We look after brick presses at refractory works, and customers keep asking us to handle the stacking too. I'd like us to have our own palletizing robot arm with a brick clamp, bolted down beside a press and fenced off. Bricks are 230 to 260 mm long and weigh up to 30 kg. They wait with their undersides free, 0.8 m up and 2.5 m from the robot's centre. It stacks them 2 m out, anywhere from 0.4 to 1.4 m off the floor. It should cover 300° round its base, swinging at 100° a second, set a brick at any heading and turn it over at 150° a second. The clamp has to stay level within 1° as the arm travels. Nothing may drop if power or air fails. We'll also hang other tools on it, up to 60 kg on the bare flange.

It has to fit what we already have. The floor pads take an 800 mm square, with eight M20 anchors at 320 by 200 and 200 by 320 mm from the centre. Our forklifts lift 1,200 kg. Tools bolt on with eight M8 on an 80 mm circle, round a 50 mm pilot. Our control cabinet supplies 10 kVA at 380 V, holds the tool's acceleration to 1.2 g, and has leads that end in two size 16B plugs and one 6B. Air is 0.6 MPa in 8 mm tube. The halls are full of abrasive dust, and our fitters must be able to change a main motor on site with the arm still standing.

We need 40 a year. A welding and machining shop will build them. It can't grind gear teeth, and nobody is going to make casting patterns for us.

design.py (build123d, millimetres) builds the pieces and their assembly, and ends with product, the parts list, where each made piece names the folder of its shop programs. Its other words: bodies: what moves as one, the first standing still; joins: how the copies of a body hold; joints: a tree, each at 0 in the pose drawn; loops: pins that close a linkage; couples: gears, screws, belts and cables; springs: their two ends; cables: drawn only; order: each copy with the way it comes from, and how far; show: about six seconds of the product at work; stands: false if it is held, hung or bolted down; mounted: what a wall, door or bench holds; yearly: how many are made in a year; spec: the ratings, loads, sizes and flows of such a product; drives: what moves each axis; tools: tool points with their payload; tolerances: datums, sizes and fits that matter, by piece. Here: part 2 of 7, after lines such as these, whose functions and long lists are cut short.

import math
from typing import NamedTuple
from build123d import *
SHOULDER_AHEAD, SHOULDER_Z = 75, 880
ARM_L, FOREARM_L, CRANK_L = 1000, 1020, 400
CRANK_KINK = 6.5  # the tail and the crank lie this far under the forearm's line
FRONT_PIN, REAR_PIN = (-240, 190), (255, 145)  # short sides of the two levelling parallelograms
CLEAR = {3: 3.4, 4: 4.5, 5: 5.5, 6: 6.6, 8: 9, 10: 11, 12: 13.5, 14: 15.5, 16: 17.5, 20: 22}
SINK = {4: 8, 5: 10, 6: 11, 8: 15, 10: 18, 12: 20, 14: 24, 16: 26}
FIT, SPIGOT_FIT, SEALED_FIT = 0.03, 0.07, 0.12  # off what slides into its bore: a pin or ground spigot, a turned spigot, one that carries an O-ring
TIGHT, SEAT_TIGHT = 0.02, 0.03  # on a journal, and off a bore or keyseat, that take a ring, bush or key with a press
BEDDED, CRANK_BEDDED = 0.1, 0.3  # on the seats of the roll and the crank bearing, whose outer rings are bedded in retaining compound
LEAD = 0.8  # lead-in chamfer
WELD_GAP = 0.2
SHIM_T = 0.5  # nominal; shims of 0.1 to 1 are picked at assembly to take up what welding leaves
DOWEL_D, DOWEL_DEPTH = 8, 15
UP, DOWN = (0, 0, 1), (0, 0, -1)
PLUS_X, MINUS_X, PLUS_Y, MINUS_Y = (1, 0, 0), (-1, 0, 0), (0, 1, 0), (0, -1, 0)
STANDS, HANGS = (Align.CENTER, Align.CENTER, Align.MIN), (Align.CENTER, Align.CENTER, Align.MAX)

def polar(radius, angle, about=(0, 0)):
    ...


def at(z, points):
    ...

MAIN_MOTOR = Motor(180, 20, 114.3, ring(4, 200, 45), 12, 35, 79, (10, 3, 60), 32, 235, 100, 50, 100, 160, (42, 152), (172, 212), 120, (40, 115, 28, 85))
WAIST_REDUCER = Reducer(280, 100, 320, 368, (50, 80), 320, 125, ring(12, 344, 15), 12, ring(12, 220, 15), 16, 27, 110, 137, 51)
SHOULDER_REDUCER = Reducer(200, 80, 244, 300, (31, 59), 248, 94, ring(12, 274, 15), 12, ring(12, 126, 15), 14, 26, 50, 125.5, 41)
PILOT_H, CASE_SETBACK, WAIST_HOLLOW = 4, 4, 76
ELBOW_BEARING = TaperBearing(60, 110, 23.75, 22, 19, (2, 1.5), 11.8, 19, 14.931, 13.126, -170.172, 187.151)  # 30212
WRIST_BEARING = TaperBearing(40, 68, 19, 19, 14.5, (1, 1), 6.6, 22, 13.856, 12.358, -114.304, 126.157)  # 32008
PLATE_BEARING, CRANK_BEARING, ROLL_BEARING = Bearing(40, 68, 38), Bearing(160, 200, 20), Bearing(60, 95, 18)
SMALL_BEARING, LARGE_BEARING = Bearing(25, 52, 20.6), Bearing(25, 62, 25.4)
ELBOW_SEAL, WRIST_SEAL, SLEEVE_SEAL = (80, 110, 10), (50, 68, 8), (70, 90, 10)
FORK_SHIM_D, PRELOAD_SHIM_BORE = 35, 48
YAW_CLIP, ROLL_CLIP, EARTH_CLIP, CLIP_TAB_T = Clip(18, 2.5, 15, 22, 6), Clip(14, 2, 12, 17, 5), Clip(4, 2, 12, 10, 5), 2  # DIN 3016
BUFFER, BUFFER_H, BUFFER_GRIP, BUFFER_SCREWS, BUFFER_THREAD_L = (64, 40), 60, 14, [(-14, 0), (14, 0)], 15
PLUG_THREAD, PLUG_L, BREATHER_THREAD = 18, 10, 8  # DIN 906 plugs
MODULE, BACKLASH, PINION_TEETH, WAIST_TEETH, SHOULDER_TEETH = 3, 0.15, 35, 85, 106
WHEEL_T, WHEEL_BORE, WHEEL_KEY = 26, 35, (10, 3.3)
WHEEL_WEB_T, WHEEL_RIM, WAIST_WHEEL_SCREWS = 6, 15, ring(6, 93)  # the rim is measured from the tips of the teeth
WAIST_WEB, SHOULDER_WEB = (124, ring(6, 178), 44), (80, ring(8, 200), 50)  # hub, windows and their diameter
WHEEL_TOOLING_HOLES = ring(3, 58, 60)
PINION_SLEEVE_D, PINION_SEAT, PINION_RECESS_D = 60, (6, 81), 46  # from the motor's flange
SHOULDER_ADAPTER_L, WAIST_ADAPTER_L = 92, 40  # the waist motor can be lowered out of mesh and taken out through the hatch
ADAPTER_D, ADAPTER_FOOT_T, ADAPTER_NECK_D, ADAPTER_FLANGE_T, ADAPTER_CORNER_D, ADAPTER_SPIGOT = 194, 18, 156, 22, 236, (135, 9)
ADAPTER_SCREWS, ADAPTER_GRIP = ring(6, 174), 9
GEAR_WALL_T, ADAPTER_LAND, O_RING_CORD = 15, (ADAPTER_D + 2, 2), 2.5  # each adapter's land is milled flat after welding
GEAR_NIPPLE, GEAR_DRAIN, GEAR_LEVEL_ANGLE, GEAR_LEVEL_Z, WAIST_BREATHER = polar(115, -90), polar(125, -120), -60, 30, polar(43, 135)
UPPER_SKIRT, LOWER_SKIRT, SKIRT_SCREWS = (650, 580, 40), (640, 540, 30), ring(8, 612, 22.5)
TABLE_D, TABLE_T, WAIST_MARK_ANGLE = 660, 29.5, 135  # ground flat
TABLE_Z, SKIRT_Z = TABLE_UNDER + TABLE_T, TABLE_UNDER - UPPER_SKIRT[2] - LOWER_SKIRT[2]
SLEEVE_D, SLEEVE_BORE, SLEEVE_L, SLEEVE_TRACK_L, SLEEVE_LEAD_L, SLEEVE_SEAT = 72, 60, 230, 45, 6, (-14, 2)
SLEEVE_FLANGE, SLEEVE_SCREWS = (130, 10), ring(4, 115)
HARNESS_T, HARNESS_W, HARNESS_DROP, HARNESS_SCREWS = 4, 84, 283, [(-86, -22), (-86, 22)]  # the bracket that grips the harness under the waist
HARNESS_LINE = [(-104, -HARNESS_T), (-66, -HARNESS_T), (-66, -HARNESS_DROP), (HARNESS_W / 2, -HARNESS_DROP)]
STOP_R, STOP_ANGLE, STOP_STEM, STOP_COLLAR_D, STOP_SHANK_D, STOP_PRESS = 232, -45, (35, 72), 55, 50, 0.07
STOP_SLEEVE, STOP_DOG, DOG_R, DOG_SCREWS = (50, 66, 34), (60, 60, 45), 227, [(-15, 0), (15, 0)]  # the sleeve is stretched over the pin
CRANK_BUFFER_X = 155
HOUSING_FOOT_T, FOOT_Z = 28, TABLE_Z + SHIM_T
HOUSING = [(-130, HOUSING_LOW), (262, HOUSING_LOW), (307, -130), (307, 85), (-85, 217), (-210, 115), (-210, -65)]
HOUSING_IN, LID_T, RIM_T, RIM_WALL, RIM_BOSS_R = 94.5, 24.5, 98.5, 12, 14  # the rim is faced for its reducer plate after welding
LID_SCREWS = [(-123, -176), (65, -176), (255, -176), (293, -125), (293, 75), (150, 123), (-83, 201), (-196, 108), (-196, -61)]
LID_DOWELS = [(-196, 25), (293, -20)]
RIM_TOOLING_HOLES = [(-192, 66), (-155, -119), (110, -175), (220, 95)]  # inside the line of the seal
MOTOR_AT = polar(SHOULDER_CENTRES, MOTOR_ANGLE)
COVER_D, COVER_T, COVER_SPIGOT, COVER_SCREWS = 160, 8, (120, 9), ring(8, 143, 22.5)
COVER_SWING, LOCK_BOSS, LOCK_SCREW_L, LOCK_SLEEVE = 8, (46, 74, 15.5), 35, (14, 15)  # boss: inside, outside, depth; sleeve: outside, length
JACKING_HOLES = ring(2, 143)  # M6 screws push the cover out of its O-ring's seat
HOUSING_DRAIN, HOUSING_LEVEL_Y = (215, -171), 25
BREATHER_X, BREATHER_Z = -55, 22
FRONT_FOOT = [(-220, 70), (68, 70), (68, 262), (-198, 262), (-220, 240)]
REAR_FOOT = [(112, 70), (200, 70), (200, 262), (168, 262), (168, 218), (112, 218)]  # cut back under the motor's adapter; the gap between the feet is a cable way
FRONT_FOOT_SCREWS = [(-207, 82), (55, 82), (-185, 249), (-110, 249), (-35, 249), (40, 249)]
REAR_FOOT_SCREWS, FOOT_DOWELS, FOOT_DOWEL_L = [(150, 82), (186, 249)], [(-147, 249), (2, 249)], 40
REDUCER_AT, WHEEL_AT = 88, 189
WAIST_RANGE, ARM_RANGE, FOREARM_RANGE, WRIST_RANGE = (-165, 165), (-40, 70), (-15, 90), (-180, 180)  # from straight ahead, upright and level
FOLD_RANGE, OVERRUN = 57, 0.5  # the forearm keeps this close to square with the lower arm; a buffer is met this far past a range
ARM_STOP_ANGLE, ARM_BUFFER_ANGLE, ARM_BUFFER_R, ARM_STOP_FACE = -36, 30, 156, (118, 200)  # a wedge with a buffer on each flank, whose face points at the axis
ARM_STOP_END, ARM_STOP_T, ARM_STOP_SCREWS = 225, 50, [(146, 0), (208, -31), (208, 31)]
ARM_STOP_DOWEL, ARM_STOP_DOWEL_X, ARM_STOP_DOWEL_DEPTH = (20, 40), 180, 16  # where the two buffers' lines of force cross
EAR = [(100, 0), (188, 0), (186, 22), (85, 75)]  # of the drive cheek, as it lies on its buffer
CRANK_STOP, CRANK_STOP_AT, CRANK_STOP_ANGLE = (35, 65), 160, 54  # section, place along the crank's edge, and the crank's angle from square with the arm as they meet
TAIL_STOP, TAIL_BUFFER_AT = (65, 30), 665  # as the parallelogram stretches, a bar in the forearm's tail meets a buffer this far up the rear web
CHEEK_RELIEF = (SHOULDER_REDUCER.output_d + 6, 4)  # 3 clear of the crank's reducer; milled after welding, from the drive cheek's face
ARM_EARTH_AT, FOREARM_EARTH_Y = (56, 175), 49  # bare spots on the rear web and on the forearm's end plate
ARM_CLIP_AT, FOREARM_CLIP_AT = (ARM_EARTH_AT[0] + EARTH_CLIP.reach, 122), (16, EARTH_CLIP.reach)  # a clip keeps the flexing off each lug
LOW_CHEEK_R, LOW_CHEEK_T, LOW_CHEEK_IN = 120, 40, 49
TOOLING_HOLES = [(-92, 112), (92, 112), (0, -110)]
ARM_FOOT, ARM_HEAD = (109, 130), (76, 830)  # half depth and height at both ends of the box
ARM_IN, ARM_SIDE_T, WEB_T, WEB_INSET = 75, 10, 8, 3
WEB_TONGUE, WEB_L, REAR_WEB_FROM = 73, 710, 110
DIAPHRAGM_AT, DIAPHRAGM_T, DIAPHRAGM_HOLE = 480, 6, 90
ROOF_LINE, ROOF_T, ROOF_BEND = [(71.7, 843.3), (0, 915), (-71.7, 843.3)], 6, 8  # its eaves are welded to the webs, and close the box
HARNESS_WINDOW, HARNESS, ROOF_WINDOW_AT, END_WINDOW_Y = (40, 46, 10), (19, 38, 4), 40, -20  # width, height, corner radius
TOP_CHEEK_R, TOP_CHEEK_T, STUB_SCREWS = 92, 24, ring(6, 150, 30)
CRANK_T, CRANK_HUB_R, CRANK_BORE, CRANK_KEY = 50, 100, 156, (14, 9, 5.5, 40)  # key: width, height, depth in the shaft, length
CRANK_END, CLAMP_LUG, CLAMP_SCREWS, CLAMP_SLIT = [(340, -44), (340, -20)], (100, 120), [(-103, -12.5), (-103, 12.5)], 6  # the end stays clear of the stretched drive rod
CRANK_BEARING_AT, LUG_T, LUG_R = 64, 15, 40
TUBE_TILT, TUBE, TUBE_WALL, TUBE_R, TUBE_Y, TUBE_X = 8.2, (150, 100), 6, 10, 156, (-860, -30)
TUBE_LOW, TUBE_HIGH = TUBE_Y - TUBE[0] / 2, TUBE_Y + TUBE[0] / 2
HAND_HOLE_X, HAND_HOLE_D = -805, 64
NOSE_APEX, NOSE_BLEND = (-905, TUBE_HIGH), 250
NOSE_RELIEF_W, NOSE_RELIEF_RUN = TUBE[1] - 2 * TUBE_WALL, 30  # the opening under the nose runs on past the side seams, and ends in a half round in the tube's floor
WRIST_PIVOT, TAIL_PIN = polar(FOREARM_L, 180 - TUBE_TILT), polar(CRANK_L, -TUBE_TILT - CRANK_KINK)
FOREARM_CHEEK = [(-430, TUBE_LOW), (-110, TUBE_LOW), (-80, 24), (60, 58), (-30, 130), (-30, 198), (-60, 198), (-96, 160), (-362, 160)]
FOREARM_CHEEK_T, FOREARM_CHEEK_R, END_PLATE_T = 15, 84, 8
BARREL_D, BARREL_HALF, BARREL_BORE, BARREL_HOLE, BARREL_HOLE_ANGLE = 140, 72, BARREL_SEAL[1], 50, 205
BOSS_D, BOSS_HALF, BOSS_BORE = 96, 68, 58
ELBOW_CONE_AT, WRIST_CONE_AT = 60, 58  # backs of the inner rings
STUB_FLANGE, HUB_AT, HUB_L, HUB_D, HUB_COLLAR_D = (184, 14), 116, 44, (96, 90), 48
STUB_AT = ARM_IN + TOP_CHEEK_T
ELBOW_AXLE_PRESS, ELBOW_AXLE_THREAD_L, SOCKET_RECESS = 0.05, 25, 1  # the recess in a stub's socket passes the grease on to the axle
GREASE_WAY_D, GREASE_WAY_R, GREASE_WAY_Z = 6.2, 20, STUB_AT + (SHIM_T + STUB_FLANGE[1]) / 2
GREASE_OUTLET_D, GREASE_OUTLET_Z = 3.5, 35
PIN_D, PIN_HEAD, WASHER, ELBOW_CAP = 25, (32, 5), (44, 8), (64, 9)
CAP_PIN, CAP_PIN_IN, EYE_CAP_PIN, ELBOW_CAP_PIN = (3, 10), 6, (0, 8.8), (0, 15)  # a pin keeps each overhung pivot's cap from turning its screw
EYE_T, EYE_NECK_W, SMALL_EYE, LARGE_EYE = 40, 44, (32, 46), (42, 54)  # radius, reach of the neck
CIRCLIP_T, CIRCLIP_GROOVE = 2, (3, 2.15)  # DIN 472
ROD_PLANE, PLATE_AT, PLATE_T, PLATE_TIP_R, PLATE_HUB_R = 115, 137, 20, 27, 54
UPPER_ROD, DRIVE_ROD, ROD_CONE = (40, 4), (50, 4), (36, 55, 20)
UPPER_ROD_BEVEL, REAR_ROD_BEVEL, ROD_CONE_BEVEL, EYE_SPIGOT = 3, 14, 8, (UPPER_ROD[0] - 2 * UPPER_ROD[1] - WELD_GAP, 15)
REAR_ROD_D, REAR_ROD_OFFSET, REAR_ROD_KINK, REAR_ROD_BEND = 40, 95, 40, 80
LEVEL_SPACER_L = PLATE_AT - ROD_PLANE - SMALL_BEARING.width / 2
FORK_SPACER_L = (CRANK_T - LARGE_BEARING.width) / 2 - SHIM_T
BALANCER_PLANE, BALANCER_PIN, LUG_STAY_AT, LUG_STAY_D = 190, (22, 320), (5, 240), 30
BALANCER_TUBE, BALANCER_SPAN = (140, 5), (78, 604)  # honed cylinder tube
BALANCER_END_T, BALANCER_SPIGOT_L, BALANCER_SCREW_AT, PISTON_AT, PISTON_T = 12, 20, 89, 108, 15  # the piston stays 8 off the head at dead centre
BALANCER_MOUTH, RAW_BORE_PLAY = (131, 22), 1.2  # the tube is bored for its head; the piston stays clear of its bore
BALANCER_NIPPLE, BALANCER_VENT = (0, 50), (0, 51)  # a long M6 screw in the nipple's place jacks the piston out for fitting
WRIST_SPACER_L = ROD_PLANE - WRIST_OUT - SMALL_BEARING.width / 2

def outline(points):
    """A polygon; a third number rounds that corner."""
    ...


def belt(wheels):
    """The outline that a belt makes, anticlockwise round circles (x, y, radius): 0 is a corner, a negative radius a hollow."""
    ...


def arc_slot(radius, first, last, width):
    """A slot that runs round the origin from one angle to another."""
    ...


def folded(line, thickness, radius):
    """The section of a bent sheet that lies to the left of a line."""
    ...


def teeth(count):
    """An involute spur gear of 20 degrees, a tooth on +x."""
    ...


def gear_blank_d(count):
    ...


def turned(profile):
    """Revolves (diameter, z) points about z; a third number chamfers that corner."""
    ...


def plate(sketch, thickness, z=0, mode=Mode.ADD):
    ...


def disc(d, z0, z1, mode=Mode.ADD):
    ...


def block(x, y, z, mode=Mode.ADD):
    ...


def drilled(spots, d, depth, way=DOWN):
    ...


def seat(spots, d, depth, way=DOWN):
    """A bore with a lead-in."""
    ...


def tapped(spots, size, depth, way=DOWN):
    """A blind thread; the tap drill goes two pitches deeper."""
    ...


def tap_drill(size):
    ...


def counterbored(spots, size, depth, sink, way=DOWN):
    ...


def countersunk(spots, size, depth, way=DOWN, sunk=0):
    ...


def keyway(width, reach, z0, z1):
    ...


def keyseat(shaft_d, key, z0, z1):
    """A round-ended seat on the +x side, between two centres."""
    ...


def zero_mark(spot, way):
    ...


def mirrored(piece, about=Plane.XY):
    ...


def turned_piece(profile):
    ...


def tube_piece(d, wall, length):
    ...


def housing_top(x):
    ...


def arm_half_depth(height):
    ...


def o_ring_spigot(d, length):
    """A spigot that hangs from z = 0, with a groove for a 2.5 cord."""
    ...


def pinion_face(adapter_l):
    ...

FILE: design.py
def pinion_profile(adapter_l):
    start, end = pinion_face(adapter_l)
    return [(MAIN_MOTOR.shaft_d, PINION_SEAT[0], LEAD), (PINION_SLEEVE_D, PINION_SEAT[0], 1), (PINION_SLEEVE_D, start), (gear_blank_d(PINION_TEETH), start),
            (gear_blank_d(PINION_TEETH), end, 1.5), (PINION_RECESS_D, end, LEAD), (PINION_RECESS_D, PINION_SEAT[1]), (MAIN_MOTOR.shaft_d, PINION_SEAT[1])]


def cut_teeth(count, z0, z1):
    with BuildSketch(mode=Mode.PRIVATE) as gaps:
        Circle(gear_blank_d(count))
        add(teeth(count), mode=Mode.SUBTRACT)
    plate(gaps.sketch, z1 - z0, z0, Mode.SUBTRACT)


def motor_pinion(adapter_l):
    with BuildPart() as pinion:
        turned(pinion_profile(adapter_l))
        cut_teeth(PINION_TEETH, *pinion_face(adapter_l))
        keyway(WHEEL_KEY[0], MAIN_MOTOR.shaft_d / 2 + WHEEL_KEY[1], *PINION_SEAT)
    return pinion.part


def make_waist_pinion():
    return motor_pinion(WAIST_ADAPTER_L)


def make_shoulder_pinion():
    return motor_pinion(SHOULDER_ADAPTER_L)


WAIST_WHEEL_PROFILE = [(WAIST_HOLLOW, 0), (gear_blank_d(WAIST_TEETH), 0), (gear_blank_d(WAIST_TEETH), WHEEL_T), (WAIST_REDUCER.input_d, WHEEL_T, LEAD), (WAIST_REDUCER.input_d, WHEEL_T - PILOT_H), (WAIST_HOLLOW, WHEEL_T - PILOT_H)]
SHOULDER_WHEEL_PROFILE = [(WHEEL_BORE, 0, LEAD), (gear_blank_d(SHOULDER_TEETH), 0), (gear_blank_d(SHOULDER_TEETH), WHEEL_T), (WHEEL_BORE, WHEEL_T, LEAD)]


WHEEL_RECESS = (WHEEL_T - WHEEL_WEB_T) / 2


def web_d(count):
    return gear_blank_d(count) - 2 * WHEEL_RIM


def cut_web(count, hub_d, windows, window_d):
    with BuildSketch(mode=Mode.PRIVATE) as recess:
        Circle(web_d(count) / 2)
        Circle(hub_d / 2, mode=Mode.SUBTRACT)
    for z in (0, WHEEL_T - WHEEL_RECESS):
        plate(recess.sketch, WHEEL_RECESS, z, Mode.SUBTRACT)
    drilled(at(WHEEL_T, windows), window_d, WHEEL_T)


def make_waist_wheel():
    with BuildPart() as wheel:
        turned(WAIST_WHEEL_PROFILE)
        cut_teeth(WAIST_TEETH, 0, WHEEL_T)
        cut_web(WAIST_TEETH, *WAIST_WEB)
        counterbored(at(0, WAIST_WHEEL_SCREWS), 6, WHEEL_T, 7, UP)
    return wheel.part


def make_shoulder_wheel():
    with BuildPart() as wheel:
        turned(SHOULDER_WHEEL_PROFILE)
        cut_teeth(SHOULDER_TEETH, 0, WHEEL_T)
        cut_web(SHOULDER_TEETH, *SHOULDER_WEB)
        drilled(at(WHEEL_T, WHEEL_TOOLING_HOLES), CLEAR[8], WHEEL_T)
        keyway(WHEEL_KEY[0], WHEEL_BORE / 2 + WHEEL_KEY[1], 0, WHEEL_T)
    return wheel.part


SLEEVE_GRIP = SLEEVE_L - SLEEVE_SEAT[1] + SLEEVE_SEAT[0] - 1
CABLE_SLEEVE_PROFILE = [(SLEEVE_BORE, 0, 2), (SLEEVE_SEAL[0] - 4, 0), (SLEEVE_SEAL[0], SLEEVE_LEAD_L), (SLEEVE_SEAL[0], SLEEVE_TRACK_L), (SLEEVE_D, SLEEVE_TRACK_L + 2), (SLEEVE_D, SLEEVE_GRIP),
                        (SLEEVE_SEAL[0] + SEAT_TIGHT, SLEEVE_GRIP), (SLEEVE_SEAL[0] + SEAT_TIGHT, SLEEVE_L, LEAD), (SLEEVE_BORE, SLEEVE_L, 1)]


def make_cable_sleeve():  # the lip seal runs on its hardened and ground lower end
    return turned_piece(CABLE_SLEEVE_PROFILE)


SLEEVE_LIP_Z = SLEEVE_FLANGE[1] - HARNESS_T
SLEEVE_FLANGE_PROFILE = [(SLEEVE_SEAL[0], SLEEVE_SEAT[0], LEAD), (WAIST_REDUCER.pilot_d - SPIGOT_FIT, SLEEVE_SEAT[0], LEAD), (WAIST_REDUCER.pilot_d - SPIGOT_FIT, 0), (SLEEVE_FLANGE[0], 0), (*SLEEVE_FLANGE, 1),
                         (SLEEVE_BORE, SLEEVE_FLANGE[1]), (SLEEVE_BORE, SLEEVE_LIP_Z), (SLEEVE_BORE + 5, SLEEVE_LIP_Z), (SLEEVE_BORE + 5, SLEEVE_SEAT[1]), (SLEEVE_SEAL[0], SLEEVE_SEAT[1])]


def make_sleeve_flange():
    with BuildPart() as flange:
        turned(SLEEVE_FLANGE_PROFILE)
        drilled(at(SLEEVE_FLANGE[1], SLEEVE_SCREWS), CLEAR[6], SLEEVE_FLANGE[1])
        drilled(at(SLEEVE_FLANGE[1], [WAIST_BREATHER]), BREATHER_THREAD, SLEEVE_FLANGE[1] - SLEEVE_SEAT[0])  # the gear case breathes up the outside of the sleeve
    return flange.part


def make_harness_bracket():
    with BuildPart() as bracket:
        plate(folded(HARNESS_LINE, HARNESS_T, HARNESS_T), HARNESS_W, -HARNESS_W / 2)
        drilled([(x, 0, z) for x, z in HARNESS_SCREWS], CLEAR[6], HARNESS_T, MINUS_Y)
        drilled([(0, -HARNESS_DROP, 0)], SLEEVE_BORE, HARNESS_T, PLUS_Y)
    return bracket.part


# ================================================================ turntable and shoulder housings
def both_sides(points):
    return [(x, side * y) for side in (-1, 1) for x, y in points]


def make_turntable():
    with BuildPart() as table:
        disc(TABLE_D, 0, TABLE_T)
        seat([(0, 0, TABLE_T)], WAIST_REDUCER.pilot_d, TABLE_T)
        counterbored(at(TABLE_T, WAIST_REDUCER.output_screws), WAIST_REDUCER.output_screw, TABLE_T, 17)
        drilled(at(TABLE_T, SLEEVE_SCREWS), 6, TABLE_T)
        drilled(at(TABLE_T, both_sides(FRONT_FOOT_SCREWS + REAR_FOOT_SCREWS)), 12, TABLE_T)
        drilled(at(TABLE_T, both_sides(FOOT_DOWELS)), DOWEL_D, DOWEL_DEPTH)
        drilled(at(TABLE_T, [polar(DOG_R + x, STOP_ANGLE + 180) for x, _ in DOG_SCREWS]), 16, TABLE_T)
        tapped([(CRANK_BUFFER_X + x, y, TABLE_T) for x, y in BUFFER_SCREWS], 6, BUFFER_THREAD_L)
        tapped(at(0, SKIRT_SCREWS), 8, 18, UP)
    return table.part


def skirt(outside, inside, thickness):
    with BuildPart() as rim:
        disc(outside, 0, thickness)
        disc(inside, 0, thickness, Mode.SUBTRACT)
        drilled(at(thickness, SKIRT_SCREWS), CLEAR[8], thickness)
    return rim.part


def make_upper_skirt():
    return skirt(*UPPER_SKIRT)


def make_lower_skirt():
    with BuildPart() as lower:
        add(skirt(*LOWER_SKIRT))
        countersunk(at(0, SKIRT_SCREWS), 8, LOWER_SKIRT[2], UP)
        zero_mark((*polar(LOWER_SKIRT[0] / 2, WAIST_MARK_ANGLE), 6), polar(-1, WAIST_MARK_ANGLE))
    return lower.part


def make_far_front_foot():
    with BuildPart() as foot:
        plate(outline(FRONT_FOOT), HOUSING_FOOT_T)
        drilled(at(HOUSING_FOOT_T, FRONT_FOOT_SCREWS), CLEAR[12], HOUSING_FOOT_T)
        drilled(at(HOUSING_FOOT_T, FOOT_DOWELS), DOWEL_D, HOUSING_FOOT_T)
    return foot.part


def make_near_front_foot():
    return mirrored(make_far_front_foot(), Plane.XZ)


def make_far_rear_foot():
    with BuildPart() as foot:
        plate(outline(REAR_FOOT), HOUSING_FOOT_T)
        drilled(at(HOUSING_FOOT_T, REAR_FOOT_SCREWS), CLEAR[12], HOUSING_FOOT_T)
    return foot.part


def make_near_rear_foot():
    return mirrored(make_far_rear_foot(), Plane.XZ)


def make_foot_shim():
    with BuildPart() as shim:
        plate(outline([FRONT_FOOT[0], *REAR_FOOT[1:3], *FRONT_FOOT[3:]]), SHIM_T)
        drilled(at(SHIM_T, FRONT_FOOT_SCREWS + REAR_FOOT_SCREWS), CLEAR[12], SHIM_T)
        drilled(at(SHIM_T, FOOT_DOWELS), CLEAR[DOWEL_D], SHIM_T)
    return shim.part


HOUSING_SLOPE = (Vector(HOUSING[3]) - Vector(HOUSING[4])).normalized()
HOUSING_BREATHER = (BREATHER_X, housing_top(BREATHER_X), BREATHER_Z), HOUSING_SLOPE.cross(Vector(UP))
HOUSING_LEVEL = (HOUSING[3][0], HOUSING_LEVEL_Y, RIM_T / 2), MINUS_X


def make_near_rim():
    with BuildPart() as rim:
        plate(outline(HOUSING), RIM_T)
        with BuildSketch() as room:
            add(outline(HOUSING))
            offset(amount=-RIM_WALL, kind=Kind.INTERSECTION)
            with Locations(*LID_SCREWS, *LID_DOWELS, *RIM_TOOLING_HOLES):
                Circle(RIM_BOSS_R, mode=Mode.SUBTRACT)
            fillet(room.vertices(), 6)
        extrude(amount=RIM_T, mode=Mode.SUBTRACT)
        tapped(at(0, LID_SCREWS), 10, 20, UP)
        drilled(at(RIM_T, RIM_TOOLING_HOLES), CLEAR[8], RIM_T)
        drilled(at(0, LID_DOWELS), DOWEL_D, DOWEL_DEPTH, UP)
        for (spot, way), size in ((HOUSING_BREATHER, BREATHER_THREAD), (HOUSING_LEVEL, PLUG_THREAD)):
            drilled([spot], size, RIM_WALL, way)
    return rim.part


def make_far_rim():
    return mirrored(make_near_rim())


MOTOR_SCREWS = [(MOTOR_AT[0] + x, MOTOR_AT[1] + y) for x, y in ADAPTER_SCREWS]


def make_near_wall():
    with BuildPart() as wall:
        plate(outline(HOUSING), GEAR_WALL_T)
        seat([(0, 0, GEAR_WALL_T)], COVER_SPIGOT[0], GEAR_WALL_T)
        drilled([(*MOTOR_AT, GEAR_WALL_T)], *ADAPTER_LAND)
        seat([(*MOTOR_AT, GEAR_WALL_T - ADAPTER_LAND[1])], ADAPTER_SPIGOT[0], GEAR_WALL_T)
        drilled(at(GEAR_WALL_T, COVER_SCREWS), 5, GEAR_WALL_T)
        drilled(at(GEAR_WALL_T, MOTOR_SCREWS), 8, GEAR_WALL_T)
    return wall.part


def make_far_wall():
    return mirrored(make_near_wall())


def reducer_plate():  # ground flat, and sealed to the rim with liquid gasket
    with BuildPart() as lid:
        plate(outline(HOUSING), LID_T)
        seat([(0, 0, LID_T)], SHOULDER_REDUCER.front_d, LID_T)
        tapped(at(LID_T, SHOULDER_REDUCER.case_screws), SHOULDER_REDUCER.case_screw, 15)
        counterbored(at(0, LID_SCREWS), 10, LID_T, 11, UP)
        drilled(at(LID_T, LID_DOWELS), DOWEL_D, LID_T)
        drilled(at(LID_T, [HOUSING_DRAIN]), PLUG_THREAD, LID_T)
    return lid.part


ARM_STOP_PLACE = Rot(0, 0, ARM_STOP_ANGLE)
ARM_BUFFER_SEATS = [Rot(0, 0, side * ARM_BUFFER_ANGLE) * Pos(ARM_BUFFER_R, -side * BUFFER_H, LOW_CHEEK_IN + LOW_CHEEK_T / 2 - HOUSING_IN) * Rot(-side * 90, 0, 0) for side in (-1, 1)]


def make_near_reducer_plate():
    with BuildPart() as lid:
        add(reducer_plate())
        tapped([(ARM_STOP_PLACE * Pos(*spot)).position for spot in ARM_STOP_SCREWS], 12, 18, UP)
        drilled([polar(ARM_STOP_DOWEL_X, ARM_STOP_ANGLE)], ARM_STOP_DOWEL[0], ARM_STOP_DOWEL_DEPTH, UP)
        zero_mark((-LOW_CHEEK_R - 8, 0, 0), UP)
    return lid.part


def make_far_reducer_plate():
    return mirrored(reducer_plate())


def make_arm_stop():
    flank = [polar(BUFFER_H, ARM_BUFFER_ANGLE - 90, polar(radius, ARM_BUFFER_ANGLE)) for radius in ARM_STOP_FACE]
    half = [*flank, (ARM_STOP_END, flank[1][1])]
    with BuildPart() as stop:
        plate(outline([(x, -y) for x, y in half] + half[::-1]), ARM_STOP_T, -ARM_STOP_T)
        drilled(at(0, ARM_STOP_SCREWS), CLEAR[12], ARM_STOP_T)
        drilled([(ARM_STOP_DOWEL_X, 0, 0)], ARM_STOP_DOWEL[0] - SEAT_TIGHT, ARM_STOP_DOWEL[1] - ARM_STOP_DOWEL_DEPTH + 2)
        for place in ARM_BUFFER_SEATS:
            tapped([(place * Pos(*spot)).position for spot in BUFFER_SCREWS], 6, BUFFER_THREAD_L - 2, -Plane(place).z_dir)
    return stop.part


COVER_PROFILE = [(0, -3), (LOCK_BOSS[0], -3), (LOCK_BOSS[0], -LOCK_BOSS[2]), (LOCK_BOSS[1], -LOCK_BOSS[2]), (LOCK_BOSS[1], -3), (COVER_SPIGOT[0] - 16, -3), (COVER_SPIGOT[0] - 16, -COVER_SPIGOT[1]), *o_ring_spigot(*COVER_SPIGOT), (COVER_D, 0), (COVER_D, COVER_T, 1.5), (0, COVER_T)]


def make_round_cover():
    with BuildPart() as cover:
        turned(COVER_PROFILE)
        for x, y in COVER_SCREWS:
            angle = math.degrees(math.atan2(y, x))
            for width, depth in ((CLEAR[5], COVER_T), (SINK[5], 5)):
                plate(arc_slot(math.hypot(x, y), angle - COVER_SWING, angle + COVER_SWING, width), depth, COVER_T - depth, Mode.SUBTRACT)
        drilled(at(COVER_T, WHEEL_TOOLING_HOLES), 8, COVER_T + LOCK_BOSS[2])
        drilled(at(COVER_T, JACKING_HOLES), 6, COVER_T)
    return cover.part


def standing_lug(pin, radius, left, right, thickness):
    """A lug on the sloping top of a housing."""
    with BuildPart() as lug:
        plate(belt([(left, housing_top(left), 0), (right, housing_top(right), 0), (*pin, radius)]), thickness)
        drilled([(*pin, thickness)], PIN_D, thickness)
    return lug.part


def make_anchor_lug():
    return standing_lug(REAR_PIN, 34, 195, 300, PLATE_T)


def make_balancer_lug():
    return standing_lug(BALANCER_PIN, 46, -32, 110, LUG_T)


def make_lug_stay():
    with BuildPart() as stay:
        Cylinder(LUG_STAY_D / 2, CRANK_T)
    return stay.part


# ================================================================ lower arm
def low_cheek_blank(ears=(), notches=()):
    for shape in (belt([(0, 0, LOW_CHEEK_R), *at(0, notches), (*ARM_FOOT, 0), (-ARM_FOOT[0], ARM_FOOT[1], 0)]), *ears):
        plate(shape, LOW_CHEEK_T)
    drilled(at(LOW_CHEEK_T, TOOLING_HOLES), CLEAR[6], LOW_CHEEK_T)


def make_drive_cheek():
    face = REDUCER_AT - LOW_CHEEK_IN
    with BuildPart() as cheek:
        rear, front = ARM_STOP_ANGLE - ARM_RANGE[0] + ARM_BUFFER_ANGLE + OVERRUN, ARM_STOP_ANGLE - ARM_RANGE[1] - ARM_BUFFER_ANGLE - OVERRUN
        low_cheek_blank([Rot(0, 0, rear) * outline(EAR), Rot(0, 0, front) * outline([(x, -y) for x, y in EAR])], [polar(LOW_CHEEK_R + 1, rear + 1)])
        drilled([(0, 0, LOW_CHEEK_T)], SHOULDER_REDUCER.output_d + 4, LOW_CHEEK_T - face)
        seat([(0, 0, face)], SHOULDER_REDUCER.pilot_d, face)
        counterbored(at(0, SHOULDER_REDUCER.output_screws), SHOULDER_REDUCER.output_screw, face, 15, UP)
        zero_mark((-LOW_CHEEK_R, 0, LOW_CHEEK_T - 6), PLUS_X)
        zero_mark((-CRANK_HUB_R - 8, 0, 0), UP)
    return cheek.part


def make_bearing_cheek():
    with BuildPart() as cheek:
        low_cheek_blank()
        drilled([(0, 0, 0)], *CHEEK_RELIEF, UP)
        # The two reducers' axes lie within 0.13 of each other; the outer ring finds its own centre, and its compound sets once the far housing is bolted and dowelled
        seat([(0, 0, CHEEK_RELIEF[1])], CRANK_BEARING.outer + CRANK_BEDDED, LOW_CHEEK_IN + LOW_CHEEK_T - CRANK_BEARING_AT + 2 - CHEEK_RELIEF[1], UP)
        drilled([(0, 0, 0)], CRANK_BEARING.outer - 10, LOW_CHEEK_T, UP)
    return cheek.part


def make_arm_side():
    with BuildPart() as side:
        plate(outline([ARM_FOOT, ARM_HEAD, (-ARM_HEAD[0], ARM_HEAD[1]), (-ARM_FOOT[0], ARM_FOOT[1])]), ARM_SIDE_T)
    return side.part


def make_front_web():
    with BuildPart() as web:
        block((-ARM_IN, ARM_IN), (0.5, WEB_L), (0, WEB_T))
        block((-LOW_CHEEK_IN, LOW_CHEEK_IN), (-WEB_TONGUE, 0.5), (0, WEB_T))
    return web.part


def make_rear_web():
    with BuildPart() as web:
        block((-ARM_IN, ARM_IN), (REAR_WEB_FROM, WEB_L), (0, WEB_T))
        drilled([(0, TAIL_BUFFER_AT + along, WEB_T) for along, _ in BUFFER_SCREWS], CLEAR[8], WEB_T)
        drilled([(*ARM_EARTH_AT, WEB_T)], 6, WEB_T)
        drilled([(*ARM_CLIP_AT, WEB_T)], EARTH_CLIP.screw, WEB_T)
    return web.part


def make_diaphragm():
    with BuildPart() as diaphragm:
        with BuildSketch():
            Rectangle(2 * math.floor(arm_half_depth(DIAPHRAGM_AT + DIAPHRAGM_T) - WEB_INSET - WEB_T), 2 * ARM_IN)
            RectangleRounded(DIAPHRAGM_HOLE + 20, DIAPHRAGM_HOLE + 20, 25, mode=Mode.SUBTRACT)
        extrude(amount=DIAPHRAGM_T)
    return diaphragm.part


def make_crank_stop():  # one carries the crank's buffer, the other backs the tail's behind the rear web
    with BuildPart() as stop:
        Box(*CRANK_STOP, 2 * ARM_IN, align=(Align.MIN, Align.CENTER, Align.CENTER))
        tapped([(0, along, 0) for along, _ in BUFFER_SCREWS], 6, BUFFER_THREAD_L, PLUS_X)
    return stop.part


ROOF_SLOPE = (Vector(ROOF_LINE[1]) - Vector(ROOF_LINE[0])).normalized()
ROOF_WINDOW = Plane(origin=Vector(ROOF_LINE[0]) + ROOF_SLOPE * ROOF_WINDOW_AT, x_dir=ROOF_SLOPE, z_dir=Vector(UP).cross(ROOF_SLOPE))


def make_arm_roof():
    with BuildPart() as roof:
        plate(folded(ROOF_LINE, ROOF_T, ROOF_BEND), 2 * ARM_IN, -ARM_IN)
        with BuildSketch(ROOF_WINDOW):
            RectangleRounded(*HARNESS_WINDOW)
        extrude(amount=ROOF_T, mode=Mode.SUBTRACT)
    return roof.part


def make_top_cheek():
    half, low = ARM_HEAD[0] + 2, ARM_HEAD[1] - ARM_L
    with BuildPart() as cheek:
        plate(belt([(-half, low, 0), (half, low, 0), (half + 10, low + 25, 0), (0, 0, TOP_CHEEK_R), (-half - 10, low + 25, 0)]), TOP_CHEEK_T)
        seat([(0, 0, TOP_CHEEK_T)], ELBOW_SEAL[0], TOP_CHEEK_T)
        drilled(at(TOP_CHEEK_T, STUB_SCREWS), 8, TOP_CHEEK_T)
    return cheek.part


def stub_profile(outer_end):
    """An elbow stub from its inner end; z counts from the arm's middle. Its socket takes an end of the elbow axle, and its collar backs an inner ring."""
    collar, face, recess = ELBOW_SEAL[0] - SPIGOT_FIT, STUB_AT + STUB_FLANGE[1], STUB_AT + SOCKET_RECESS
    socket = [(0, recess), (PRELOAD_SHIM_BORE, recess), (PRELOAD_SHIM_BORE, STUB_AT), (ELBOW_BEARING.bore, STUB_AT), (ELBOW_BEARING.bore, ELBOW_CONE_AT, LEAD)]
    return [*socket, (collar, ELBOW_CONE_AT, 2), (collar, STUB_AT + SHIM_T), (STUB_FLANGE[0], STUB_AT + SHIM_T), (STUB_FLANGE[0], face, 1.5), (outer_end[0][0], face), *outer_end, (0, outer_end[-1][1])]


BALANCER_SHOULDER = BALANCER_PLANE - LARGE_BEARING.width / 2
PLATE_STUB_PROFILE = stub_profile([(HUB_COLLAR_D, HUB_AT), (PLATE_BEARING.bore - FIT, HUB_AT), (PLATE_BEARING.bore - FIT, HUB_AT + HUB_L - 0.5, LEAD)])
BALANCER_STUB_PROFILE = stub_profile([(60, BALANCER_PLANE - 24, 2), (PIN_HEAD[0], BALANCER_PLANE - 24), (PIN_HEAD[0], BALANCER_SHOULDER), (PIN_D - FIT, BALANCER_SHOULDER), (PIN_D - FIT, BALANCER_SHOULDER + LARGE_BEARING.width - 0.5, LEAD)])
END_THREAD_L = 22


def cap_pin_hole(spot, z):
    drilled([(*spot, z)], CAP_PIN[0], CAP_PIN_IN + 1)


def elbow_stub(profile, cap_pin):
    with BuildPart() as stub:
        turned(profile)
        counterbored(at(STUB_AT + STUB_FLANGE[1], STUB_SCREWS), 8, STUB_FLANGE[1], 9)
        drilled([(0, 0, profile[-1][1])], CLEAR[10], profile[-1][1] - STUB_AT)
        cap_pin_hole(cap_pin, profile[-1][1])
        for d, depth in ((8, 9), (7, STUB_FLANGE[0] / 2 - GREASE_WAY_R + 6)):  # grease way, from an M8 x 1 in the flange's rim to the socket
            drilled([(STUB_FLANGE[0] / 2, 0, GREASE_WAY_Z)], d, depth, MINUS_X)
        drilled([(GREASE_WAY_R, 0, profile[0][1])], GREASE_WAY_D, GREASE_WAY_Z - profile[0][1], UP)
    return stub.part


def make_plate_stub():
    return elbow_stub(PLATE_STUB_PROFILE, ELBOW_CAP_PIN)


def make_balancer_stub():
    return elbow_stub(BALANCER_STUB_PROFILE, EYE_CAP_PIN)


# The axle ties the fork's cheeks together, so that neither the bearings' thrust nor their side moment bends them. It is pressed into the far stub and slides in the near one.
# The two caps' screws draw the stubs onto its ends, and the shim ring in the near socket sets the preload
ELBOW_AXLE_ENDS, ELBOW_AXLE_D, ELBOW_AXLE_SEAT_D = (-STUB_AT, STUB_AT - SHIM_T), ELBOW_BEARING.bore - FIT, ELBOW_BEARING.bore + ELBOW_AXLE_PRESS
ELBOW_AXLE_PROFILE = [(0, ELBOW_AXLE_ENDS[0]), (ELBOW_AXLE_SEAT_D, ELBOW_AXLE_ENDS[0], 2), (ELBOW_AXLE_SEAT_D, -ELBOW_CONE_AT - 2), (ELBOW_AXLE_D, -ELBOW_CONE_AT),
                      (ELBOW_AXLE_D, ELBOW_AXLE_ENDS[1], 2), (0, ELBOW_AXLE_ENDS[1])]


def make_elbow_axle():
    with BuildPart() as axle:
        turned(ELBOW_AXLE_PROFILE)
        for end, side, way in zip(ELBOW_AXLE_ENDS, (-1, 1), (UP, DOWN)):
            tapped([(0, 0, end)], 10, ELBOW_AXLE_THREAD_L, way)
            drilled([(GREASE_WAY_R, 0, end)], GREASE_WAY_D, abs(end) - GREASE_OUTLET_Z + 3, way)  # grease way, to the back of the bearing
            drilled([(ELBOW_BEARING.bore / 2, 0, side * GREASE_OUTLET_Z)], GREASE_OUTLET_D, ELBOW_BEARING.bore / 2 - GREASE_WAY_R, MINUS_X)
    return axle.part

def flange_shim(outside, collar, screws, size):
    """It fills the gap that the axle leaves under a flange"""
    with BuildPart() as shim:
        disc(outside - 0.5, 0, SHIM_T)
        disc(collar + 0.5, 0, SHIM_T, Mode.SUBTRACT)
        drilled(at(SHIM_T, screws), CLEAR[size], SHIM_T)
    return shim.part


def make_elbow_shim():
    return flange_shim(STUB_FLANGE[0], ELBOW_SEAL[0], STUB_SCREWS, 8)


# ================================================================ crank
CRANK_FLANGE_L = REDUCER_AT - CRANK_T / 2
CRANK_COLLAR = REDUCER_AT - CRANK_BEARING_AT - CRANK_BEARING.width
CRANK_SHAFT_END = CRANK_FLANGE_L + CRANK_T
CRANK_SHAFT_PROFILE = [(SHOULDER_REDUCER.pilot_d, 0, LEAD), (CRANK_BEARING.bore + 10, 0), (CRANK_BEARING.bore + 10, CRANK_COLLAR), (CRANK_BEARING.bore + TIGHT, CRANK_COLLAR),
                       (CRANK_BEARING.bore + TIGHT, CRANK_COLLAR + CRANK_BEARING.width + 1), (CRANK_BEARING.bore - 0.5, CRANK_COLLAR + CRANK_BEARING.width + 4), (CRANK_BEARING.bore - 0.5, CRANK_FLANGE_L),
                       (CRANK_BORE - SPIGOT_FIT, CRANK_FLANGE_L), (CRANK_BORE - SPIGOT_FIT, CRANK_SHAFT_END, 1), (SHOULDER_REDUCER.pilot_d, CRANK_SHAFT_END, 1)]
CRANK_KEYSEAT = [CRANK_SHAFT_END - CRANK_T / 2 + side * (CRANK_KEY[3] - CRANK_KEY[0]) / 2 for side in (-1, 1)]
CRANK_KEYWAY = CRANK_BORE / 2 + CRANK_KEY[1] - CRANK_KEY[2] + 0.3


def make_crank_shaft():
    with BuildPart() as shaft:
        turned(CRANK_SHAFT_PROFILE)
        counterbored(at(CRANK_SHAFT_END, SHOULDER_REDUCER.output_screws), SHOULDER_REDUCER.output_screw, CRANK_SHAFT_END, 15)
        keyseat(CRANK_BORE, CRANK_KEY, *CRANK_KEYSEAT)
    return shaft.part


def crank_outline():
    """Its heel lies flat on the turntable's buffer when the forearm has risen past its range."""
    middle, sole, half = SHOULDER_AHEAD + CRANK_BUFFER_X, TABLE_Z + BUFFER_H - SHOULDER_Z, BUFFER[0] / 2 + 4
    heel = [tuple((Rot(0, 0, CRANK_KINK + OVERRUN - FOREARM_RANGE[0]) * Pos(middle + x, sole)).position) for x in (-half, half)]
    with BuildSketch(mode=Mode.PRIVATE) as lever:
        add(belt([(0, 0, CRANK_HUB_R), *heel, *at(0, CRANK_END)]))
        Rectangle(*CLAMP_LUG, align=(Align.CENTER, Align.MAX))
    return lever.face()


def make_crank():
    with BuildPart() as crank:
        plate(crank_outline(), CRANK_T)
        seat([(0, 0, 0)], CRANK_BORE, CRANK_T, UP)
        keyway(CRANK_KEY[0], CRANK_KEYWAY, 0, CRANK_T)
        block((-CLAMP_SLIT / 2, CLAMP_SLIT / 2), (-CLAMP_LUG[1], 0), (0, CRANK_T), Mode.SUBTRACT)
        drilled([(-CLAMP_LUG[0] / 2, y, CRANK_T / 2 + z) for y, z in CLAMP_SCREWS], CLEAR[16], CLAMP_LUG[0] / 2, PLUS_X)
        drilled([(CLAMP_LUG[0] / 2, y, CRANK_T / 2 + z) for y, z in CLAMP_SCREWS], 16, CLAMP_LUG[0] / 2, MINUS_X)
        zero_mark((*polar(-CRANK_HUB_R, CRANK_KINK), CRANK_T - 6), polar(1, CRANK_KINK))
    return crank.part


def make_crank_fork():
    with BuildPart() as fork:
        plate(belt([(235, -48, 0), (CRANK_L, 0, LUG_R), (235, 12, 0)]), LUG_T)
        drilled([(CRANK_L, 0, LUG_T)], PIN_D, LUG_T)
    return fork.part


# ================================================================ forearm
def make_forearm_tube():
    with BuildPart() as tube:
        with BuildSketch(Plane.YZ.offset(TUBE_X[0])):
            RectangleRounded(*TUBE, TUBE_R)
            RectangleRounded(TUBE[0] - 2 * TUBE_WALL, TUBE[1] - 2 * TUBE_WALL, TUBE_R - TUBE_WALL, mode=Mode.SUBTRACT)
        extrude(amount=TUBE_X[1] - TUBE_X[0])
        drilled([(HAND_HOLE_X, TUBE[0] / 2, 0)], HAND_HOLE_D, TUBE_WALL, MINUS_Y)
        with BuildSketch(Plane.XZ.offset(TUBE[0] / 2)):
            with Locations((TUBE_X[0], 0)):
                SlotCenterToCenter(2 * NOSE_RELIEF_RUN, NOSE_RELIEF_W)
        extrude(amount=-TUBE_R, mode=Mode.SUBTRACT)
    return tube.part


def make_end_plate():
    with BuildPart() as end:
        with BuildSketch():
            RectangleRounded(*TUBE, TUBE_R)
            with Locations((END_WINDOW_Y, 0)):
                RectangleRounded(*HARNESS_WINDOW, mode=Mode.SUBTRACT)
        extrude(amount=END_PLATE_T)
        drilled([(FOREARM_EARTH_Y, 0, END_PLATE_T)], 6, END_PLATE_T)
        drilled([(*FOREARM_CLIP_AT, END_PLATE_T)], EARTH_CLIP.screw, END_PLATE_T)
    return end.part


def make_forearm_cheek():
    with BuildPart() as cheek:
        plate(outline(FOREARM_CHEEK), FOREARM_CHEEK_T)
        disc(2 * FOREARM_CHEEK_R, 0, FOREARM_CHEEK_T)
        disc(BARREL_D + WELD_GAP, 0, FOREARM_CHEEK_T, Mode.SUBTRACT)
    return cheek.part


def make_tail_plate():
    root = TUBE_X[1] + END_PLATE_T
    with BuildPart() as tail:
        plate(belt([(root, 22, 0), (30, 22, 0), (215, -205, -150), (*TAIL_PIN, LUG_R), (root, TUBE_HIGH - 16, 0)]), LUG_T)
        disc(BARREL_D + WELD_GAP, 0, LUG_T, Mode.SUBTRACT)
        drilled([(*TAIL_PIN, LUG_T)], PIN_D, LUG_T)
    return tail.part


def make_tail_stop():
    with BuildPart() as stop:
        Box(TAIL_STOP[0], CRANK_T, TAIL_STOP[1], align=STANDS)
    return stop.part


NOSE_TOP = polar(BOSS_D / 2 + 3, 104, WRIST_PIVOT)


def make_nose_side():
    with BuildPart() as nose:
        plate(outline([(TUBE_X[0], TUBE_LOW), (TUBE_X[0], TUBE_HIGH), (*NOSE_APEX, NOSE_BLEND + TUBE_WALL), NOSE_TOP, WRIST_PIVOT, polar(BOSS_D / 2 + 3, -80, WRIST_PIVOT)]), TUBE_WALL)
        drilled([(*WRIST_PIVOT, TUBE_WALL)], BOSS_D + WELD_GAP, TUBE_WALL)
    return nose.part


NOSE_LINE = [(TUBE_X[0], TUBE_HIGH), NOSE_APEX, tuple(Vector(NOSE_TOP) + (Vector(NOSE_APEX) - Vector(NOSE_TOP)).normalized() * 20)[:2]]


def make_nose_top():
    with BuildPart() as top:
        plate(folded(NOSE_LINE, TUBE_WALL, NOSE_BLEND), TUBE[1] - 2 * TUBE_WALL, TUBE_WALL - TUBE[1] / 2)
    return top.part


def hub_profile(outside, half, bore, bearing, cone_at):
    """A hub for two taper roller bearings and their seals."""
    shoulder, seat_d = cone_at - bearing.width, bearing.outer - SEAT_TIGHT
    return [(seat_d, -half, 1.5), (outside, -half, 1), (outside, half, 1), (seat_d, half, 1.5), (seat_d, shoulder), (bore, shoulder), (bore, -shoulder), (seat_d, -shoulder)]


BARREL_PROFILE = hub_profile(BARREL_D, BARREL_HALF, BARREL_BORE, ELBOW_BEARING, ELBOW_CONE_AT)
BOSS_PROFILE = hub_profile(BOSS_D, BOSS_HALF, BOSS_BORE, WRIST_BEARING, WRIST_CONE_AT)


def make_elbow_barrel():
    with BuildPart() as barrel:
        turned(BARREL_PROFILE)
        drilled([(BARREL_D / 2, 0, 0)], BARREL_HOLE, BARREL_D / 2, MINUS_X)
    return barrel.part


def make_wrist_boss():
    return turned_piece(BOSS_PROFILE)


# ================================================================ levelling plate, rods and pins
def make_elbow_plate():
    with BuildPart() as triangle:
        plate(belt([(0, 0, PLATE_HUB_R), (186, 88, -24), (*REAR_PIN, PLATE_TIP_R), (*FRONT_PIN, PLATE_TIP_R), (-196, 128, -22)]), PLATE_T)
        disc(HUB_D[1] + WELD_GAP, 0, PLATE_T, Mode.SUBTRACT)
        drilled(at(PLATE_T, [FRONT_PIN, REAR_PIN]), PIN_D, PLATE_T)
    return triangle.part


HUB_SEAT_D = PLATE_BEARING.outer - SEAT_TIGHT
PLATE_HUB_PROFILE = [(HUB_SEAT_D, 0, LEAD), (HUB_D[0], 0, 1), (HUB_D[0], PLATE_AT - HUB_AT), (HUB_D[1], PLATE_AT - HUB_AT), (HUB_D[1], HUB_L, 1),
                     (60, HUB_L), (60, PLATE_BEARING.width), (HUB_SEAT_D, PLATE_BEARING.width)]


def make_plate_hub():
    return turned_piece(PLATE_HUB_PROFILE)


PLATE_SPACER_L = HUB_L - PLATE_BEARING.width
PLATE_SPACER_PROFILE = [(PLATE_BEARING.bore + 0.2, 0), (HUB_COLLAR_D, 0), (HUB_COLLAR_D, PLATE_SPACER_L), (PLATE_BEARING.bore + 0.2, PLATE_SPACER_L)]


def make_plate_spacer():  # carries the cap screw's force past the hub's shoulder to the inner ring
    return turned_piece(PLATE_SPACER_PROFILE)


def eye_outline(radius, reach):
    return belt([(0, 0, radius), (reach, -EYE_NECK_W / 2, 0), (reach, EYE_NECK_W / 2, 0)])


def rod_eye(size, bearing):
    with BuildPart() as eye:
        plate(eye_outline(*size), EYE_T, -EYE_T / 2)
        seat([(0, 0, EYE_T / 2)], bearing.outer, (EYE_T + bearing.width) / 2)
        drilled([(0, 0, EYE_T / 2)], bearing.outer - 6, EYE_T)
        disc(bearing.outer + CIRCLIP_GROOVE[0], bearing.width / 2, bearing.width / 2 + CIRCLIP_GROOVE[1], Mode.SUBTRACT)
    return eye.part


def make_small_eye():
    return rod_eye(SMALL_EYE, SMALL_BEARING)


def make_upper_eye():
    with BuildPart() as eye:
        add(make_small_eye())
        with BuildSketch(Plane.YZ.offset(SMALL_EYE[1])):
            Circle(EYE_SPIGOT[0] / 2)
        extrude(amount=EYE_SPIGOT[1])
    return eye.part


def make_large_eye():
    return rod_eye(LARGE_EYE, LARGE_BEARING)


def make_balancer_eye():
    return rod_eye(LARGE_EYE, LARGE_BEARING)


UPPER_ROD_L, DRIVE_ROD_L = FOREARM_L - 2 * SMALL_EYE[1], ARM_L - 2 * (LARGE_EYE[1] + ROD_CONE[1])


def make_upper_rod():
    outside, inside = UPPER_ROD[0], UPPER_ROD[0] - 2 * UPPER_ROD[1]
    return turned_piece([(inside, 0), (outside, 0, UPPER_ROD_BEVEL), (outside, UPPER_ROD_L, UPPER_ROD_BEVEL), (inside, UPPER_ROD_L)])


def make_drive_rod():
    return tube_piece(*DRIVE_ROD, DRIVE_ROD_L)


CONE_SPIGOT_D = DRIVE_ROD[0] - 2 * DRIVE_ROD[1] - WELD_GAP
ROD_CONE_PROFILE = [(0, 0), (ROD_CONE[0] - 2 * ROD_CONE_BEVEL, 0), (ROD_CONE[0] + 2, ROD_CONE_BEVEL + 1), (DRIVE_ROD[0], ROD_CONE[1] - 5), (DRIVE_ROD[0], ROD_CONE[1]), (CONE_SPIGOT_D, ROD_CONE[1]), (CONE_SPIGOT_D, sum(ROD_CONE[1:]), 1), (0, sum(ROD_CONE[1:]))]


def make_rod_cone():
    return turned_piece(ROD_CONE_PROFILE)


KINK_AT = REAR_ROD_OFFSET / math.tan(math.radians(REAR_ROD_KINK))
REAR_ROD_LINE = [polar(SMALL_EYE[1], 90 - REAR_ROD_KINK), (REAR_ROD_OFFSET, KINK_AT), (REAR_ROD_OFFSET, ARM_L - KINK_AT), polar(SMALL_EYE[1], REAR_ROD_KINK - 90, (0, ARM_L))]


def make_rear_rod():
    with BuildPart() as rod:
        with BuildLine() as path:
            FilletPolyline(*REAR_ROD_LINE, radius=REAR_ROD_BEND)
        with BuildSketch(Plane(origin=REAR_ROD_LINE[0], z_dir=polar(1, 90 - REAR_ROD_KINK))):
            Circle(REAR_ROD_D / 2)
        sweep(path=path.wire())
        chamfer(rod.faces().filter_by(GeomType.PLANE).edges(), REAR_ROD_BEVEL)
    return rod.part


def pin_profile(grip):
    return [(0, -PIN_HEAD[1]), (PIN_HEAD[0], -PIN_HEAD[1], 1), (PIN_HEAD[0], 0), (PIN_D - FIT, 0), (PIN_D - FIT, grip - 0.5, LEAD), (0, grip - 0.5)]


LEVEL_GRIP, FORK_GRIP = SMALL_BEARING.width + LEVEL_SPACER_L + PLATE_T, CRANK_T + 2 * LUG_T
LEVEL_PIN_PROFILE, FORK_PIN_PROFILE = pin_profile(LEVEL_GRIP), pin_profile(FORK_GRIP)


def pin(profile):
    with BuildPart() as shank:
        turned(profile)
        tapped([(0, 0, profile[-1][1])], 10, END_THREAD_L)
    return shank.part


def make_level_pin():
    return pin(LEVEL_PIN_PROFILE)


def make_fork_pin():
    return pin(FORK_PIN_PROFILE)


def spacer_profile(length, outside=PIN_HEAD[0]):
    return [(PIN_D + 0.2, 0), (PIN_HEAD[0], 0), *([(PIN_HEAD[0], 11), (outside, 11)] if outside > PIN_HEAD[0] else []), (outside, length), (PIN_D + 0.2, length)]


LEVEL_SPACER_PROFILE, FORK_SPACER_PROFILE, WRIST_SPACER_PROFILE = spacer_profile(LEVEL_SPACER_L), spacer_profile(FORK_SPACER_L), spacer_profile(WRIST_SPACER_L, 55)


def make_level_spacer():
    return turned_piece(LEVEL_SPACER_PROFILE)


def make_fork_spacer():
    return turned_piece(FORK_SPACER_PROFILE)


def make_wrist_spacer():
    return turned_piece(WRIST_SPACER_PROFILE)


def washer_profile(d, thickness, land):
    """A washer for a countersunk M10 screw, which bears on its land only."""
    return [(CLEAR[10], 0), (land, 0), (land, 1), (d, 1), (d, thickness, 1), (22.4, thickness), (CLEAR[10], thickness - 5.7)]


EYE_CAP = (WASHER[0], 16)
END_WASHER_PROFILE, ELBOW_CAP_PROFILE = washer_profile(*WASHER, 34), washer_profile(*ELBOW_CAP, HUB_COLLAR_D)
EYE_CAP_PROFILE = [(CLEAR[10], 0), (PIN_HEAD[0], 0), (PIN_HEAD[0], 11), (EYE_CAP[0], 11), (*EYE_CAP, 1), (22.4, EYE_CAP[1]), (CLEAR[10], EYE_CAP[1] - 5.7)]


def make_end_washer():
    return turned_piece(END_WASHER_PROFILE)


def pinned_cap(profile, cap_pin):
    with BuildPart() as cap:
        turned(profile)
        drilled([(*cap_pin, 0)], CAP_PIN[0] + 0.2, CAP_PIN[1] - CAP_PIN_IN + 1, UP)
    return cap.part


def make_elbow_cap():
    return pinned_cap(ELBOW_CAP_PROFILE, ELBOW_CAP_PIN)


def make_eye_cap():
    return pinned_cap(EYE_CAP_PROFILE, EYE_CAP_PIN)


# ================================================================ balancer; z runs from the elbow to the lower pin
BALANCER_BORE = BALANCER_TUBE[0] - 2 * BALANCER_TUBE[1]
BALANCER_SCREWS, BALANCER_SCREW_SUNK = [(polar(BALANCER_TUBE[0] / 2, a), polar(-1, a)) for a in (22.5 + 45 * k for k in range(8))], 0.4


def make_balancer_barrel():
    with BuildPart() as barrel:
        disc(BALANCER_TUBE[0], *BALANCER_SPAN)
        disc(BALANCER_BORE, *BALANCER_SPAN, Mode.SUBTRACT)
        seat([(0, 0, BALANCER_SPAN[0])], *BALANCER_MOUTH, UP)
        for spot, way in BALANCER_SCREWS:
            countersunk([(*spot, BALANCER_SCREW_AT)], 6, 6, way, BALANCER_SCREW_SUNK)
    return barrel.part


HEAD_TOP, HEAD_END, HEAD_SPIGOT_D = BALANCER_SPAN[0] - 8, BALANCER_SPAN[0] + BALANCER_SPIGOT_L, BALANCER_MOUTH[0] - 0.2
BALANCER_HEAD_PROFILE = [(0, LARGE_EYE[1]), (28, LARGE_EYE[1]), (60, HEAD_TOP), (BALANCER_TUBE[0], HEAD_TOP, 2), (BALANCER_TUBE[0], BALANCER_SPAN[0]), (HEAD_SPIGOT_D, BALANCER_SPAN[0]),
                         (HEAD_SPIGOT_D, HEAD_END, 1), (44, HEAD_END), (44, BALANCER_SPAN[0] - 10), (0, BALANCER_SPAN[0] - 10)]


def make_balancer_head():
    with BuildPart() as head:
        turned(BALANCER_HEAD_PROFILE)
        for _, way in BALANCER_SCREWS:
            tapped([Vector(0, 0, BALANCER_SCREW_AT) - Vector(way) * (BALANCER_MOUTH[0] / 2)], 6, 14, way)
        for d, depth in ((6, 12), (tap_drill(6), HEAD_END - HEAD_TOP)):
            drilled(at(HEAD_TOP, [BALANCER_NIPPLE]), d, depth, UP)
    return head.part


SPRING_TOP, FOOT_END, PISTON_D = PISTON_AT + PISTON_T, BALANCER_SPAN[1] + BALANCER_END_T, BALANCER_BORE - RAW_BORE_PLAY
